**Product**

A reusable bench box that holds 96 pipette tips of 1000 µl upright, clean and ready to pick up. It is sold empty.

**Who needs it**

Laboratories that buy loose tips, load them, sterilise them and work from the box for weeks. Boxes on sale today are often thrown away after one filling.

**Must fit**

- Tips 71 mm long, with a collar 8.4 to 8.8 mm across and 9 to 12 mm high. They hang by the collar's shoulder in 7.9 mm holes.
- Filter tips with the same reach below the shoulder and a head up to 20 mm high.
- Single and multichannel pipettes: 8 x 12 positions at 9 mm pitch.

**Use**

- Tip ends hang at least 1 mm off the floor.
- A pipette presses a row of twelve with 150 N. The row sinks no more than 1 mm.
- One hand opens and shuts the box, with no more than 10 N; the other holds a pipette.
- The lid opens past 100° and stays there. The empty box doesn't topple.
- The box stays shut when a loaded one, about 200 g, is lifted by its lid.
- The tip holder lifts out for washing, without tools, at 5 to 20 N.
- Tips can be seen from above with the box shut.
- Shut boxes stack without sliding off each other.

**Environment**

- Steam at 121 °C for 20 minutes, shut and loaded, 50 times. Steam must get in; dust must stay out on the shelf.
- Detergent, 70% ethanol and dilute bleach.

**Limits**

- Shut: 145 mm long, 110 mm deep, 105 mm high.
- Empty mass: 120 g.

**Business**

- 200,000 boxes a year.
- Cost at the works: €1.00 a box, with its share of tooling.

---

**What the tips and the pipette demand**

The shortest collar hangs lowest: 71 − 9 = 62 mm below the shoulder. That sets the depth of the box. The tallest head, 20 mm, sets the room above.

The heaviest load is the pipette: 150 N on twelve tips, or 12.5 N each, at the middle of the span. The other load cases are small but awkward. A thumb opens the box, someone lifts it by the lid, and someone pushes the open lid too far. All of this has to survive 50 rounds of steam.

**Three pieces, because the bottom must be shut**

The cheapest layout is one moulding with the holes in its deck and the underside open, plus a lid. It leaves the tip ends over the bench, and its holder can't lift out for washing. So the holder becomes a separate tray in a closed base.

A lift-off lid would save the hinge but takes two hands. I hinge it along a long side, so that the lid thrown back reaches less far than one hinged at an end.

**One plastic for everything**

Polycarbonate would give a clearer lid. At the same volume the box would weigh about 106 × 1.2 / 0.91 = 140 g, over the limit, and the resin costs more. Polypropylene (PP) bears 121 °C and the cleaning agents, and flexes well enough to be its own hinge clips and springs. All three pieces are PP. The lid is left translucent, with a polished pane of 100 x 61.5 mm in its frosted top.

**A tray that doesn't sink**

The tray spans 76 mm between its seats. A plain 3 mm plate has 9 × 3³ / 12 = 20 mm⁴ per pitch, even ignoring the holes. It would sink 12.5 × 76³ / (48 × 1400 × 20) = 4 mm.

So the plate is 1.5 mm thick, with a rib grid reaching 13 mm below its top face. The 7.9 mm holes leave only 1.1 mm between them, so the ribs are 0.9 mm at the root. Counting only that narrow strip of plate, a rib has about 155 mm⁴ and sinks about 0.5 mm.

The skirt stands on 36 ribs inside the base, in line with the grid, so the force goes straight into the walls.

The tray's top lies 63.6 mm above the inside floor. The lowest tip clears the floor by 1.6 mm, and still by about 1.1 mm under full load.

**Holding the tray, yet letting it go**

Screws would need a tool. Instead, eight tongues in the skirt carry barbs that snap into shallow grooves in the base. A barb must move in 0.3 mm to leave its groove. On a tongue 1.4 mm thick, bent over 9.4 mm, that strains the PP by 1.5 × 1.4 × 0.3 / 9.4² = 0.7%. The barbs slope both ways, so a pull on the two tabs frees them.

The tabs stand at notches in the long rims, where fingers reach them. With the lid shut, four toes stand 0.2 mm above the tray and keep it down.

**A latch that uses the whole front wall**

A lug on the base enters a window in an apron on the lid, with 1.6 mm of overlap. If the spring were only the 7.2 mm of apron between rim and window edge, 1.6 mm thick, it would strain 1.5 × 1.6 × 1.6 / 7.2² = 7%. That is too much for daily use.

Letting the 1.8 mm front wall bend from the ceiling down gives 28.4 mm of length and about 0.5% in the plain wall, though more in the ribs inside it. I estimate its stiffness at 3 N/mm, so the thumb pulls 1.6 × 3 ≈ 5 N. The latch is unstressed when shut, so steam doesn't make it creep. The lug's underside is square, so lifting the lid can't cam it off.

**A hinge without a pin to buy**

A steel pin adds a piece and an assembly step that the cost aim doesn't favour. The base carries two moulded pins of 3 mm, and the lid has clips with 2.4 mm mouths that snap over them.

The lid's centre of mass lies about 48 mm in front of the pins and 20 mm above them, so it falls open past atan(48/20) = 67°. It stops at 203°, when two heels meet the rear wall about 22 mm under the pins. Its front edge is then less than 1 mm off the bench. A further push goes into the bench, and a box that tips back is caught at once.

With the box held in the air, the heels get no such help. A 10 N push at the lip acts 96 mm from the pins: 10 × 96 / 22 = 44 N, or 22 N a pin. That bends the pin to about 22 × 7.6 / 4 / 2.65 = 16 MPa, about half of what PP bears.

**Dust, steam and stacking**

A gasket would keep steam out. The lid simply rests on the rim, with a flange reaching 2.7 mm down outside it, and dips into the notches with 0.3 mm of play.

Four corner ridges, 0.6 mm high, enter a recess under the next box. Deeper ridges would need a deeper recess, which raises the floor under the tips.

**Moulding 200,000 a year**

All three pieces are injection moulded.

- **Base:** the pins' axes and the lug's underside lie on one flat parting plane, 7 mm under the rim. The tray's grooves are only 0.25 mm deep, so they strip off the core. The tool needs no slides, which serves the cost aim. Below the parting plane the walls have 3° of draft.
- **Tray:** 96 core pins form the holes. It is gated on both tabs, and 24 bosses at rib crossings take the ejectors.
- **Lid:** one slide forms the latch window and the dip above it, and two form the clip bores. The central gate sits in a dimple, below the face that meets the next box.

**Putting it together**

Nothing is bought in. Stand the base in a nest, line the tabs up with the notches and press the tray down until it clicks. Press the lid's clips onto the pins, swing it once, shut it and listen for the latch.

**Check against the brief**

- **Tip pattern:** met in layout, 8 x 12 at 9 mm with 7.9 mm holes. Pitch to be measured after shrinkage.
- **Tip ends off the floor:** met, 1.6 mm where 1 mm is asked.
- **20 mm heads:** met. The ceiling is 24.2 mm over the tray, 23.8 mm under the gate dimple.
- **Row load:** about 0.5 mm by calculation; to be tested.
- **One-hand force:** about 5 N to open and an estimated 5 to 7 N to shut; to be tested. The pull exceeds the box's weight, so the fingers must brace on the front wall.
- **Opens and stays:** met, 203° against 100°. The empty box can't topple backwards, as the lid meets the bench.
- **Lifted by the lid:** to be tested, at the clip mouths as well as the latch.
- **Tray pull:** missed when the fit is loose. A middling fit is estimated at 9 to 13 N, to be tested, but one 0.15 mm loose on each side could bring it to 4.5 N, below the target. So before release the tongues in the tray's tool must be corrected after the first shots, until a tray of middling fit pulls out at about 12 N. That gives 12 × 0.15 / 0.3 = 6 N when 0.15 mm loose and 12 × 0.45 / 0.3 = 18 N when as much too tight. The model still has the uncorrected tongues.
- **Visible tips:** to be tested through the PP pane.
- **Stacking:** 0.6 mm of engagement; to be tested.
- **Steam, dust and cleaning:** to be tested over 50 cycles. Boxes must cool before stacking.
- **Size:** met, 128.1 x 99.4 x 92.1 mm within 145 x 110 x 105 mm.
- **Mass:** met, 106 g of the 120 g allowed.
- **Cost:** not costed. Resin, machine time, assembly and the share of tooling must be added up against €1.00 before the tools are ordered. One cheap resin, no bought parts and a base tool without slides serve it.

Three weak spots stay open. The latch is light, so a knock on the lip may open it; before release, knocks on a loaded box must show whether the lug needs more than its 1.6 mm of overlap. The open box takes about 183 mm of bench from front to back, and the buyer has yet to be asked whether that fits. And with the box in the air, I count on the hinge as a whole bearing only about 11 N at the open lid's lip, although the pins alone would take more; that is to be tested.

design.py (build123d, millimetres) builds the pieces and their assembly, and ends with product, the parts list, where each made piece names the folder of its shop programs. Its other words: bodies: what moves as one, the first standing still; joins: how the copies of a body hold; joints: a tree, each at 0 in the pose drawn; after: joints that move first; holds_by: the pair that keeps a setting, or hand, or load; stops: copies that meet at the end of a range; followers: pushed along until they touch; order: each copy with the way it comes from, and how far; show: about six seconds of the product at work; comes_out: pulls right out; limbs: a latch, tab or flap that bends as part of its piece; carries: the load of its use; yearly: how many are made in a year; spec: the ratings, loads, sizes and flows of such a product.

FILE: design.py
"""Rack box for 96 pipette tips of 1000 ul: base, tray and hinged lid, all moulded in PP."""
from math import cos, radians, sin, tan

from build123d import *


# Base
RIM_L, RIM_W, RIM_R = 121.5, 85, 10.5
RIM_Z, TRAY_Z = 68.5, 65.5
BASE_DRAFT, FOOT_R, NOTCH_W, NOTCH_DEPTH = 3, 2, 30, 4.5
BASE_WALL, FLOOR_T, RIB_DRAFT, ROOT_R = 1.5, 1.2, 0.5, 0.4
LUG_W, PART_DROP = 6.6, 7  # the lug's underside and the hinge pins lie on the parting line, this far under the rim
LUG_GRIP, LUG_LAND = 1.6, 0.8  # the lug's section
RECESS_DEPTH, STACK_PLAY = 0.7, 0.3  # stacking recess under the floor
SEAT_T, SEAT_OUT = 0.8, 2.6  # ribs under those of the tray, fading toward the floor
GROOVE_W, GROOVE_DEPTH = 6.4, 0.25  # blind grooves for the tray's barbs, as deep as strips off the core

# Tray: for tip 1000 of the short kind, 71 long with a collar of 8.4 to 8.8 by 9 to 12. A tip may reach 62 under the top face and 23 over it
COLUMNS, ROWS, PITCH = 12, 8, 9  # pitch 9
HOLE_D = 7.9
TAB_W, TAB_H, TAB_T, TAB_SLOPE, TAB_R = 23, 6, 1.6, 57, 4
PLATE_T, TRAY_H, TRAY_WALL, GRID_T, BOSS_D = 1.5, 13, 1.4, 0.9, 2.2  # plate, skirt, rib grid and ejector bosses
TRAY_DRAFT, TRAY_PLAY, LEAD_IN = 0.5, 0.25, 1.6
TONGUE_XS, TONGUE_YS = (-40.5, 40.5), (-22.5, 22.5)  # spring tongues that hold the tray, near the corners, where the base is stiff
TONGUE_W, TONGUE_GAP = 5.4, 1.1
BARB_PRESS, BARB_LAND = 0.05, 0.4  # the barbs press on the grooves' floors and centre the tray

# Lid, with heights from the base's rim
LID_L, LID_W, LID_R, LID_H, LID_DRAFT, CROWN_R = 122, 85.5, 10.5, 23, 1.5, 6.5
LID_WALL, FLANGE_T, LID_PLAY, LATCH_PLAY = 1.8, 1.6, 0.3, 0.2  # the front wall and its flange are the latch's spring
FLANGE_OUT, FLANGE_DROP, FLANGE_R = 3, 2.7, 2  # the flange runs on unbroken over the hinges
APRON_W, APRON_R, APRON_DROP, CURL_OUT, CURL_H = 57.5, 10, 8, 2, 2.6
WINDOW_W, WINDOW_H = 8, 2.2
PANE_L, PANE_W, PANE_DEPTH = 100, 61.5, 0.15  # the polished pane in the frosted top
RIDGE_T, RIDGE_H, RIDGE_LEG = 1.2, 0.6, 5
DIMPLE_D, DIMPLE_DEPTH, GATE_D = 5, 0.4, 1.6
LID_RIB_X, LID_RIB_Y, LID_RIB_T, LID_RIB_OUT = 27, 18, 1.1, 2.2

# Hinge
HINGE_X, GUSSET_GAP, GUSSET_T, GUSSET_H = 40, 4, 1.3, 10
HEEL_GAP, HEEL_H = 5, 18
HINGE_Y, PIN_D, PIN_PLAY = 47.8, 3, 0.25
CLIP_MOUTH, CLIP_JAW, CLIP_BACK, CLIP_SLOT_W, CLIP_SLOT_H = 2.4, 1.3, 3.6, 1.4, 3.4
CHEEK_T, CHEEK_R, CHEEK_H, CHEEK_PLAY = 1.5, 2.4, 10, 0.4
OPEN_ANGLE, HEEL_LEVERS = 203, (20.5, 23)  # the lid swings back to the bench, and its heels lie on the rear wall this far under the pins


def lean(height, draft):
    return height * tan(radians(draft))


def wall_y(z):
    """Half the base's outside width at height z, under the parting line."""
    return RIM_W / 2 - lean(PART_Z - z, BASE_DRAFT)


def skirt_y(drop):
    """Half the lid's width over the skirt, so far under the rim."""
    return LID_W / 2 + FLANGE_OUT + lean(drop, LID_DRAFT)


PART_Z, SEAT_Z, FLOOR_Z = RIM_Z - PART_DROP, TRAY_Z - TRAY_H, RECESS_DEPTH + FLOOR_T
TRAY_W = 2 * (wall_y(SEAT_Z + LEAD_IN) - BASE_WALL - TRAY_PLAY)
TRAY_L, TRAY_R = TRAY_W + RIM_L - RIM_W, RIM_R - (RIM_W - TRAY_W) / 2
GRID_XS, GRID_YS = ([PITCH * (i - count / 2) for i in range(1, count)] for count in (COLUMNS, ROWS))
GROOVE_Y = wall_y(SEAT_Z + LEAD_IN + BARB_LAND + GROOVE_DEPTH) - BASE_WALL + GROOVE_DEPTH
TAB_Y = (TRAY_W - TAB_T) / 2 - lean(TRAY_H + TAB_H, TRAY_DRAFT)
TONGUE_ROOT = -PLATE_T - ROOT_R - 0.1
CLIP_W = GUSSET_GAP + GUSSET_T
CHEEK_SPAN = CLIP_W + 2 * CHEEK_PLAY + CHEEK_T
LID_DROP = APRON_DROP + CURL_H
DIP_DROP = NOTCH_DEPTH + FLANGE_DROP


def block(length, width, radius, z0, z1, draft, inset=0, edge=0):
    """A block with round corners that narrows from z0 to z1, where its edge may be rounded."""
    with BuildPart() as part:
        with BuildSketch(Plane((0, 0, z0), x_dir=(1, 0, 0), z_dir=(0, 0, z1 - z0))):
            RectangleRounded(length - 2 * inset, width - 2 * inset, radius - inset)
        extrude(amount=abs(z1 - z0), taper=draft)
        if edge:
            fillet(part.edges().group_by(Axis.Z)[-1 if z1 > z0 else 0], edge)
    return part.part


def prism(outline, width):
    """An outline of (y, z) points, extruded evenly along X."""
    with BuildPart() as part:
        with BuildSketch(Plane.YZ):
            Polygon(*outline, align=None)
        extrude(amount=width / 2, both=True)
    return part.part


def rib(outline, thickness, z0, z1):
    """A rib with an outline of (y, z) points, drafted from its thickness at z0 toward z1."""
    thin = thickness / 2 - lean(abs(z1 - z0), RIB_DRAFT)
    with BuildPart() as part:
        with BuildSketch(Plane.XZ):
            Polygon((-thickness / 2, z0), (thickness / 2, z0), (thin, z1), (-thin, z1), align=None)
        extrude(amount=RIM_L, both=True)
        add(prism(outline, 2 * thickness), mode=Mode.INTERSECT)
    return part.part


def on_walls(xs, ys):
    """Places for what is drawn on the rear wall: at xs on both long walls, at ys on both end walls."""
    ends = (RIM_L - RIM_W) / 2
    return [Rot(Z=a) * Pos(x, 0) for a in (0, 180) for x in xs] + [Rot(Z=a) * Pos(y, ends) for a in (90, 270) for y in ys]


def notch(rim, grow=0):
    """The finger notch, with ends at 45 degrees, through both long sides of a rim; grow offsets it."""
    with BuildPart() as part:
        with BuildSketch(Plane.XZ.shift_origin((0, 0, rim))):
            Trapezoid(NOTCH_W + 2 * NOTCH_DEPTH, 2 * NOTCH_DEPTH, 45, rotation=180)
            offset(amount=grow, kind=Kind.INTERSECTION)
        extrude(amount=RIM_W, both=True)
    return part.part


def tub_room():
    """The base's inside under the parting line, with a flat floor."""
    return block(RIM_L, RIM_W, RIM_R, PART_Z, FLOOR_Z, BASE_DRAFT, BASE_WALL, FOOT_R / 2)


def groove():
    """A blind groove for a barb, with roof and sill at 45 degrees."""
    low, roof = SEAT_Z + LEAD_IN - BARB_LAND, SEAT_Z + LEAD_IN + BARB_LAND
    return prism([(GROOVE_Y - 1, low - 1), (GROOVE_Y, low), (GROOVE_Y, roof), (GROOVE_Y - 1, roof + 1)], GROOVE_W)


def make_base():
    with BuildPart() as base:
        # Tub, and over its parting line a band whose top the lid's flange covers
        add([block(RIM_L, RIM_W, RIM_R, PART_Z, 0, BASE_DRAFT, edge=FOOT_R), block(RIM_L, RIM_W, RIM_R, PART_Z, RIM_Z, RIB_DRAFT)])
        add([tub_room(), block(RIM_L, RIM_W, RIM_R, PART_Z, RIM_Z, -RIB_DRAFT, BASE_WALL), notch(RIM_Z)], mode=Mode.SUBTRACT)
        # The recess that takes the ridges of the box below
        add(block(PANE_L, PANE_W, 0.5, 0, RECESS_DEPTH, 10, inset=-RIDGE_T - STACK_PLAY), mode=Mode.SUBTRACT)
        # Ribs whose tops are the tray's seat
        front = wall_y(SEAT_Z) - BASE_WALL - SEAT_OUT
        outline = [(front - lean(SEAT_Z, RIB_DRAFT), 1), (wall_y(1) - 1, 1), (wall_y(SEAT_Z) - 1, SEAT_Z), (front, SEAT_Z)]
        with Locations(*on_walls(GRID_XS, GRID_YS)):
            add(rib(outline, SEAT_T + 2 * lean(SEAT_Z, RIB_DRAFT), 0, SEAT_Z))
        with Locations(*on_walls(TONGUE_XS, TONGUE_YS)):
            add(groove(), mode=Mode.SUBTRACT)
        # Latch lug: its underside is square, so that lifting the lid can't cam it off
        root, top, tip = (BASE_WALL - RIM_W) / 2, RIM_Z - NOTCH_DEPTH, FLANGE_T - skirt_y(PART_DROP) - LUG_GRIP
        add(rib([(-RIM_W / 2, top), (tip + 0.05, PART_Z + LUG_LAND), (tip, PART_Z), (root, PART_Z), (root, top)], LUG_W, PART_Z, RIM_Z))
        # Hinge pins, each between two cheeks
        rear, foot = HINGE_Y + CHEEK_R, PART_Z - CHEEK_H
        cheek = [(-root, top + 1), (rear - 1.2, PART_Z + CHEEK_R), (rear - 0.1, PART_Z + CHEEK_R / 2), (rear, PART_Z),
                 (rear - 0.1, PART_Z - CHEEK_R / 2), (wall_y(foot) - BASE_WALL / 2, foot)]
        with GridLocations(2 * HINGE_X, 0, 2, 1):
            with GridLocations(CHEEK_SPAN, 0, 2, 1):
                add([rib(cheek, CHEEK_T, PART_Z, z) for z in (RIM_Z, foot)])
            with Locations((0, HINGE_Y, PART_Z)):
                Cylinder(PIN_D / 2, CHEEK_SPAN, rotation=(0, 90, 0))
    return base.part


def deck(z):
    """The tray's outside, from its widest line up to z."""
    return block(TRAY_L, TRAY_W, TRAY_R, LEAD_IN - TRAY_H, z, TRAY_DRAFT)


def make_tray():
    """The origin is the middle of the top face."""
    crest = LEAD_IN - TRAY_H
    with BuildPart() as tray:
        # Plate and skirt, with a lead-in at its lower edge
        add([deck(TAB_H), block(TRAY_L, TRAY_W, TRAY_R, crest, -TRAY_H, 5)])
        add(block(TRAY_L, TRAY_W, TRAY_R, -TRAY_H, -PLATE_T, TRAY_DRAFT, TRAY_WALL, ROOT_R), mode=Mode.SUBTRACT)
        # Two grip tabs stay standing over the plate
        with BuildSketch(Plane.XZ) as side:
            Trapezoid(TAB_W, TAB_H, TAB_SLOPE, align=(Align.CENTER, Align.MIN))
            fillet(side.vertices().group_by(Axis.Y)[-1], TAB_R)
            Rectangle(RIM_L, TRAY_H, align=(Align.CENTER, Align.MAX))
        extrude(amount=RIM_W, both=True, mode=Mode.INTERSECT)
        add(block(2 * TAB_W, 2 * TAB_Y - TAB_T, 1, TAB_H, 0, TRAY_DRAFT, edge=ROOT_R), mode=Mode.SUBTRACT)
        # Eight tongues in the skirt, each with a barb whose sloped top cams out under a firm pull
        end, tip = TRAY_W / 2 - TRAY_WALL / 2, GROOVE_Y + BARB_PRESS
        gap = [(end - 2, -TRAY_H), (tip, -TRAY_H), (tip, TONGUE_ROOT), (end - 2, TONGUE_ROOT)]
        barb = [(end, -TRAY_H), (end + 0.5, -TRAY_H), (tip, crest), (tip, crest + BARB_LAND), (end, crest + BARB_LAND + tip - end)]
        with Locations(*on_walls(TONGUE_XS, TONGUE_YS)):
            add(prism(barb, TONGUE_W))
            with GridLocations(TONGUE_W + TONGUE_GAP, 0, 2, 1):
                add(rib(gap, TONGUE_GAP, -TRAY_H, -PLATE_T), mode=Mode.SUBTRACT)
        # Rib grid between the holes
        for places, across, turn in ((GRID_XS, TRAY_W, 0), (GRID_YS, TRAY_L, 90)):
            y = (across - TRAY_WALL) / 2
            with Locations(*[Rot(Z=turn) * Pos(X=x) for x in places]):
                add(rib([(-y, -TRAY_H), (y, -TRAY_H), (y, -PLATE_T), (-y, -PLATE_T)], GRID_T, -PLATE_T, -TRAY_H))
        # Ejector bosses at every second crossing
        with BuildSketch(Plane.XY.offset(-TRAY_H)):
            with GridLocations(2 * PITCH, 2 * PITCH, COLUMNS // 2, ROWS // 2):
                Circle(BOSS_D / 2)
        extrude(amount=TRAY_H - PLATE_T, taper=-RIB_DRAFT)
        # Tip holes
        with BuildSketch():
            with GridLocations(PITCH, PITCH, COLUMNS, ROWS):
                Circle(HOLE_D / 2)
        extrude(amount=-PLATE_T, taper=-RIB_DRAFT, mode=Mode.SUBTRACT)
    return tray.part


def dome(inset=0):
    grow = 2 * lean(LID_DROP, LID_DRAFT)
    return block(LID_L + grow, LID_W + grow, LID_R, -LID_DROP, LID_H - inset, LID_DRAFT, inset, CROWN_R - inset)


def flange(inset=0):
    """The step over the base's rim."""
    grow = 2 * (FLANGE_OUT + lean(LID_DROP, LID_DRAFT))
    return block(LID_L + grow, LID_W + grow, LID_R + FLANGE_OUT, -LID_DROP, FLANGE_T - inset, LID_DRAFT, inset, FLANGE_R - inset)


def dips():
    """Where the flange dips into the notches. In front its top runs on over the dip and stiffens the latch."""
    with BuildPart() as part:
        add(notch(0, -FLANGE_T - LID_PLAY))
        Box(RIM_L, RIM_W, LID_H, align=(Align.CENTER, Align.MAX, Align.MIN), mode=Mode.SUBTRACT)
    return part.part


def curl(thickness):
    """The finger lip at the apron's lower edge; its straight back is the ramp that leads the apron over the lug."""
    root = Vector(-skirt_y(APRON_DROP), -APRON_DROP)
    tip = root - (CURL_OUT, CURL_H)
    with BuildPart() as part:
        with BuildSketch(Plane.YZ):
            with BuildLine():
                TangentArc(root, tip, tangent=(-0.1, -1))
                Polyline(root, root + (thickness, 0), root + (thickness - 0.05, -0.9), tip + Vector(0.4, -0.9) * thickness, tip)
            make_face()
        extrude(amount=APRON_W / 2 + APRON_R / 2, both=True)
    return part.part


def clip_bore():
    """The room in a hinge clip: seat, flared mouth, and a slot that lengthens the inner, springy jaw."""
    with BuildSketch() as bore:
        Circle((PIN_D + PIN_PLAY) / 2)
        with Locations(((CLIP_SLOT_W - PIN_D) / 2, CLIP_SLOT_H / 2)):
            SlotOverall(CLIP_SLOT_H, CLIP_SLOT_W, rotation=90)
        half = CLIP_MOUTH / 2
        Polygon((-half, 0), (-half, -PIN_D / 2), (-half - 0.6, -PIN_D), (half + 0.6, -PIN_D), (half, -PIN_D / 2), (half, 0), align=None)
    return Plane.YZ * Pos(HINGE_Y, -PART_DROP) * bore.sketch


def heel_point(lever):
    """The point of the shut lid that lies on the base's rear wall, so far under the pins, when it is open."""
    y, z, turn = wall_y(PART_Z - lever) - HINGE_Y, -lever, radians(OPEN_ANGLE)
    return HINGE_Y + y * cos(turn) - z * sin(turn), y * sin(turn) + z * cos(turn) - PART_DROP


def make_lid():
    """The origin is the middle of the face that lies on the base's rim."""
    ceiling, wall = LID_H - LID_WALL, LID_W / 2 - LID_WALL
    with BuildPart() as lid:
        add(flange())
        add(dips(), mode=Mode.SUBTRACT)
        add(dome())
        add([dome(LID_WALL), flange(FLANGE_T) - notch(0, -LID_PLAY)], mode=Mode.SUBTRACT)
        # Skirt: short, but for the dip at the rear and the apron in front
        with BuildSketch(Plane.XZ):
            with Locations((0, -APRON_DROP)):
                Rectangle(2 * RIM_L, LID_H, align=(Align.CENTER, Align.MAX))
        extrude(amount=RIM_W, mode=Mode.SUBTRACT)
        add(curl(FLANGE_T))
        with BuildSketch(Plane.XZ):
            with Locations((0, -FLANGE_DROP)), GridLocations(APRON_W + RIM_L, 0, 2, 1):
                RectangleRounded(RIM_L, 4 * APRON_R, APRON_R, align=(Align.CENTER, Align.MAX))
        extrude(amount=RIM_W, mode=Mode.SUBTRACT)
        with BuildPart(mode=Mode.SUBTRACT):
            with Locations((0, 0, -FLANGE_DROP)):
                Box(2 * RIM_L, RIM_W, LID_H, align=(Align.CENTER, Align.MIN, Align.MAX))
            add(notch(0, FLANGE_DROP), mode=Mode.SUBTRACT)
        # Latch window
        with Locations((0, -skirt_y(0), -PART_DROP - LATCH_PLAY)):
            Box(WINDOW_W, 2 * FLANGE_OUT, WINDOW_H, align=(Align.CENTER, Align.CENTER, Align.MIN), mode=Mode.SUBTRACT)
        # Inner ribs that stand on the rim; those over the notches fade out, to pass the tray's tabs
        with BuildPart():
            for xs, out in (((-LID_RIB_X, LID_RIB_X), LID_RIB_OUT), ((0,), -0.1)):
                outline = [(wall - out, 0), (LID_W / 2, 0), (LID_W / 2, ceiling), (wall - LID_RIB_OUT - lean(ceiling, RIB_DRAFT), ceiling)]
                with Locations(*on_walls(xs, ())):
                    add(rib(outline, LID_RIB_T, ceiling, 0))
            # Those on the end walls have toes that reach into the base and keep the tray down
            toe, back = TRAY_Z + LATCH_PLAY - RIM_Z, RIM_W / 2 - BASE_WALL - LID_PLAY
            outline = [(wall - LID_RIB_OUT, toe), (back - 0.6, toe), (back, 0), (LID_W / 2, 0), (LID_W / 2, ceiling),
                       (wall - LID_RIB_OUT - lean(ceiling - toe, RIB_DRAFT), ceiling)]
            with Locations(*on_walls((), (-LID_RIB_Y, LID_RIB_Y))):
                add(rib(outline, LID_RIB_T, ceiling, toe))
            add(dome(LID_WALL / 2), mode=Mode.INTERSECT)
        # Stacking ridges round the corners of the polished pane, and the gate in its dimple
        with BuildSketch(Plane.XY.offset(LID_H)):
            RectangleRounded(PANE_L + 2 * RIDGE_T, PANE_W + 2 * RIDGE_T, RIDGE_T + 0.5)
            RectangleRounded(PANE_L, PANE_W, 0.5, mode=Mode.SUBTRACT)
            with GridLocations(PANE_L + 2 * RIDGE_T, PANE_W + 2 * RIDGE_T, 2, 2):
                Rectangle(2 * RIDGE_LEG, 2 * RIDGE_LEG, mode=Mode.INTERSECT)
        extrude(amount=RIDGE_H, taper=10)
        add(block(PANE_L, PANE_W, 0.5, LID_H, LID_H - PANE_DEPTH, 30), mode=Mode.SUBTRACT)
        with Locations((0, 0, ceiling)):
            Cone(DIMPLE_D / 2, DIMPLE_D, DIMPLE_DEPTH, align=(Align.CENTER, Align.CENTER, Align.MAX))
        with BuildSketch(Plane.XY.offset(LID_H - PANE_DEPTH)):
            Circle(DIMPLE_D / 2)
            Circle(GATE_D / 2, mode=Mode.SUBTRACT)
        extrude(amount=-DIMPLE_DEPTH, mode=Mode.SUBTRACT)
        # Hinge clips, each under two gussets; the stout outer jaw takes the pin's thrust at the stop
        inside, rear, foot = LID_W / 2 - LID_WALL / 2, HINGE_Y + CLIP_BACK, -PART_DROP - PIN_D
        jaw = HINGE_Y - PIN_D / 2 - CLIP_JAW
        clip = [(jaw, -FLANGE_DROP), (rear, -FLANGE_DROP), (rear - 0.2, foot), (jaw + 0.1, foot)]
        gusset = [(inside, GUSSET_H + 1), (rear, -FLANGE_DROP), (jaw, -FLANGE_DROP), (jaw, LID_PLAY), (inside, LID_PLAY)]
        with GridLocations(2 * HINGE_X, 0, 2, 1):
            add(rib(clip, CLIP_W, -FLANGE_DROP, foot))
            with GridLocations(GUSSET_GAP, 0, 2, 1):
                add(rib(gusset, GUSSET_T, -FLANGE_DROP, LID_H))
        extrude(clip_bore(), amount=RIM_L, both=True, mode=Mode.SUBTRACT)
        # Two heels, no prouder than the flange, whose sloped tops stop the open lid
        ledge = LID_PLAY + FLANGE_T / 2 - NOTCH_DEPTH
        heel = [(inside - 0.2, HEEL_H), *map(heel_point, reversed(HEEL_LEVERS)), (skirt_y(-ledge) - 0.02, ledge), (inside, ledge)]
        with GridLocations(HEEL_GAP, 0, 2, 1):
            add(rib(heel, GUSSET_T, ledge, LID_H))
    return lid.part


if __name__ == "__main__":
    assembly = Compound(children=[
        Location((0, 0, 0)) * make_base(),  # Base-1
        Location((0, 0, TRAY_Z)) * make_tray(),  # Tray-1
        Location((0, 0, RIM_Z)) * make_lid(),  # Lid-1
    ])

LATCH_ANGLE, LUG_ANGLE, TONGUE_ANGLE, TRAY_LIFT = 4, 2.6, 4, 30
THUMB = [0, FLANGE_T / 2 - skirt_y(APRON_DROP) - CURL_OUT, RIM_Z - LID_DROP - FLANGE_T]  # under the finger lip
BROW = [0, CROWN_R - LID_W / 2, RIM_Z + LID_H]  # the front of the lid's top
TAB, PINCH = [0, -TAB_Y, TRAY_Z + TAB_H], [0, -TAB_Y - TAB_T / 2, TRAY_Z + TAB_H - 1.5]  # the front tab's top and its outer face
FIRST_HOLE = [-PITCH * (COLUMNS - 1) / 2, PITCH * (ROWS - 1) / 2, TRAY_Z]

# What springs aside: the apron over the lug, and the tray's tongues over the edges of their grooves.
LIMBS = [{"name": "apron", "of": "Lid-1", "at": [0, FLANGE_T / 2 - skirt_y(0), RIM_Z + LID_H - LID_WALL], "axis": [-1, 0, 0], "range": [0, LATCH_ANGLE],
          "box": [[-APRON_W / 2 - APRON_R, -RIM_W, -LID_H], [APRON_W / 2 + APRON_R, FLANGE_T - skirt_y(FLANGE_DROP), LID_WALL]]}]
for number, place in enumerate(on_walls(TONGUE_XS, TONGUE_YS), 1):
    root = place * Pos(0, (TRAY_W - TRAY_WALL) / 2, TONGUE_ROOT)
    box = (root * Pos(Z=-0.1) * Box(GROOVE_W, 3 * TRAY_WALL, TRAY_H, align=(Align.CENTER, Align.CENTER, Align.MAX))).bounding_box()
    LIMBS.append({"name": f"tongue {number}", "of": "Tray-1", "at": list(root.position + (0, 0, TRAY_Z)), "axis": list(-root.x_axis.direction),
                  "range": [0, TONGUE_ANGLE], "box": [list(box.min), list(box.max)]})

product = {
    "name": "Tip rack box, 96 x 1000 ul",
    "yearly": 200000,
    "pieces": {
        "Base": {"folder": "base", "material": "PP", "finish": "#1c272b plastic"},
        "Tray": {"folder": "tray", "material": "PP", "finish": "#24509c plastic"},
        "Lid": {"folder": "lid", "material": "PP", "finish": "frosted clear plastic"},  # the pane is polished
    },
    "bodies": {"base": ["Base-1"], "tray": ["Tray-1"], "lid": ["Lid-1"]},
    "joins": [["Tray-1", "Base-1", "snap"], ["Lid-1", "Base-1", "snap"]],  # barbs in grooves; clips on pins
    "joints": [
        {"name": "lid", "type": "hinge", "on": "base", "moves": "lid", "at": [0, HINGE_Y, PART_Z], "axis": [-1, 0, 0],
         "range": [0, OPEN_ANGLE], "holds_by": "hand"},  # as it shuts, the lug pushes the apron aside
        {"name": "tray", "type": "slide", "on": "base", "moves": "tray", "at": [0, 0, TRAY_Z], "axis": [0, 0, 1],
         "range": [0, TRAY_LIFT], "after": {"lid": OPEN_ANGLE}, "comes_out": True, "holds_by": "hand"},  # its barbs hold it when home
    ],
    "limbs": LIMBS,
    "followers": [{"joint": limb["name"], "between": [limb["name"], "Base-1"], "toward": -1} for limb in LIMBS],
    "stops": [
        {"joint": "lid", "at": 0, "between": ["Lid-1", "Base-1"]},
        {"joint": "lid", "at": OPEN_ANGLE, "between": ["Lid-1", "Base-1"]},
        {"joint": "tray", "at": 0, "between": ["Tray-1", "Base-1"]},
    ],
    "order": [
        {"put": ["Base-1"]},
        {"put": ["Tray-1"], "from": [0, 0, 1], "travel": TRAY_LIFT},
        {"put": ["Lid-1"], "from": [0, 0, 1], "travel": LID_H},
    ],
    "show": [
        {"move": {"apron": LATCH_ANGLE}, "seconds": 0.4},
        {"move": {"lid": LUG_ANGLE}, "seconds": 0.2},
        {"move": {"lid": OPEN_ANGLE, "apron": 0}, "seconds": 1.4},
        {"move": {"tray": TRAY_LIFT}, "seconds": 1},
        {"move": {"tray": 0}, "seconds": 1},
        {"move": {"lid": LUG_ANGLE}, "seconds": 1.4},
        {"move": {"lid": 0}, "seconds": 0.6},
    ],
    "carries": [{"on": ["Tray-1"], "newtons": 150}],  # a multichannel pipette picking up a row of 12
    "spec": {
        "size": [128, 99.5, 92],
        "grams": 106,
        "mates": [["Tray-1", "tip hole 1000"], ["Tray-1", "pitch 9"]],
        "wetted": ["Base-1", "Tray-1", "Lid-1"],  # by steam and cleaning agents, never by the sample
        "meets": ["water", "ethanol", "bleach", "autoclave"],
        "range_c": [4, 121],
        "acts": [
            {"act": "lift", "mate": "the box below in a stack", "from": 0, "to": 20, "grip": "Base-1", "at": [0, -wall_y(RIM_Z / 2), RIM_Z / 2],
             "by": ["weight"], "curve": [[0, 1], [20, 1]], "source": "worked"},
            {"act": "pull apron off lug", "joint": "apron", "from": 0, "to": LATCH_ANGLE, "grip": "apron", "at": THUMB, "hold": "Base-1", "source": "worked",
             "by": ["apron"], "curve": [[0, 0], [LATCH_ANGLE, 6]]},
            {"act": "swing lid open", "joint": "lid", "from": 0, "to": OPEN_ANGLE, "grip": "apron", "at": THUMB, "hold": "Base-1", "source": "worked",
             "after": {"apron": LATCH_ANGLE}, "by": [["Lid-1", "Base-1"], ["apron", "Base-1"], "apron"],  # once freed, the apron slides up the lug's nose
             "curve": [[0, 0.16], [0.15, 1.2], [1.5, 1.2], [1.7, -2.5], [LUG_ANGLE, 0.16], [68, 0], [158, -0.17], [OPEN_ANGLE, -0.12]]},
            {"act": "pull tray out", "joint": "tray", "from": 0, "to": TRAY_LIFT, "grip": "Tray-1", "at": PINCH, "hold": "Base-1", "source": "worked",
             "by": [["Tray-1", "Base-1"]], "curve": [[0, 2], [0.25, 11], [0.3, 1.3], [6, 0.3], [TRAY_LIFT, 0.3]]},
            {"act": "press tray in", "joint": "tray", "from": TRAY_LIFT, "to": 0, "grip": "Tray-1", "at": TAB, "hold": "Base-1", "source": "worked",
             "by": [["Tray-1", "Base-1"]], "curve": [[TRAY_LIFT, -0.3], [6, -0.3], [0.3, 1.7], [0.25, -5], [0, -1]]},
            {"act": "drop tip into hole", "mate": "tip 1000", "from": 0, "to": 62, "grip": "Tray-1", "at": FIRST_HOLE, "hold": "Base-1", "source": "worked",
             "by": ["weight"], "curve": [[0, -0.01], [61.9, -0.01], [62, 0.5]]},
            {"act": "tip on", "mate": "tip cone 1000", "from": 0, "to": 9, "grip": "Tray-1", "at": FIRST_HOLE, "hold": "Base-1", "source": "usual value",
             "by": ["taper of the pipette in the tip"], "curve": [[0, 0], [8.4, 0.2], [9, 12]]},
            {"act": "lift tip out", "mate": "tip 1000", "from": 0, "to": 65, "grip": "Tray-1", "at": FIRST_HOLE, "hold": "Base-1", "source": "worked",
             "by": ["weight"], "curve": [[0, 0.01], [65, 0.01]]},
            {"act": "swing lid shut", "joint": "lid", "from": OPEN_ANGLE, "to": LUG_ANGLE, "grip": "apron", "at": THUMB, "hold": "Base-1", "source": "worked",
             "by": [["Lid-1", "Base-1"]], "curve": [[OPEN_ANGLE, 0.12], [158, 0.17], [68, 0], [LUG_ANGLE, -0.16]]},
            {"act": "press lid to latch", "joint": "lid", "from": LUG_ANGLE, "to": 0, "grip": "Lid-1", "at": BROW, "hold": "Base-1", "source": "worked",
             "by": [["apron", "Base-1"], "apron"], "curve": [[LUG_ANGLE, -0.2], [1.7, 6], [1.5, 1], [0.15, 1], [0.1, -0.2], [0, 2]]},
        ],
    },
}
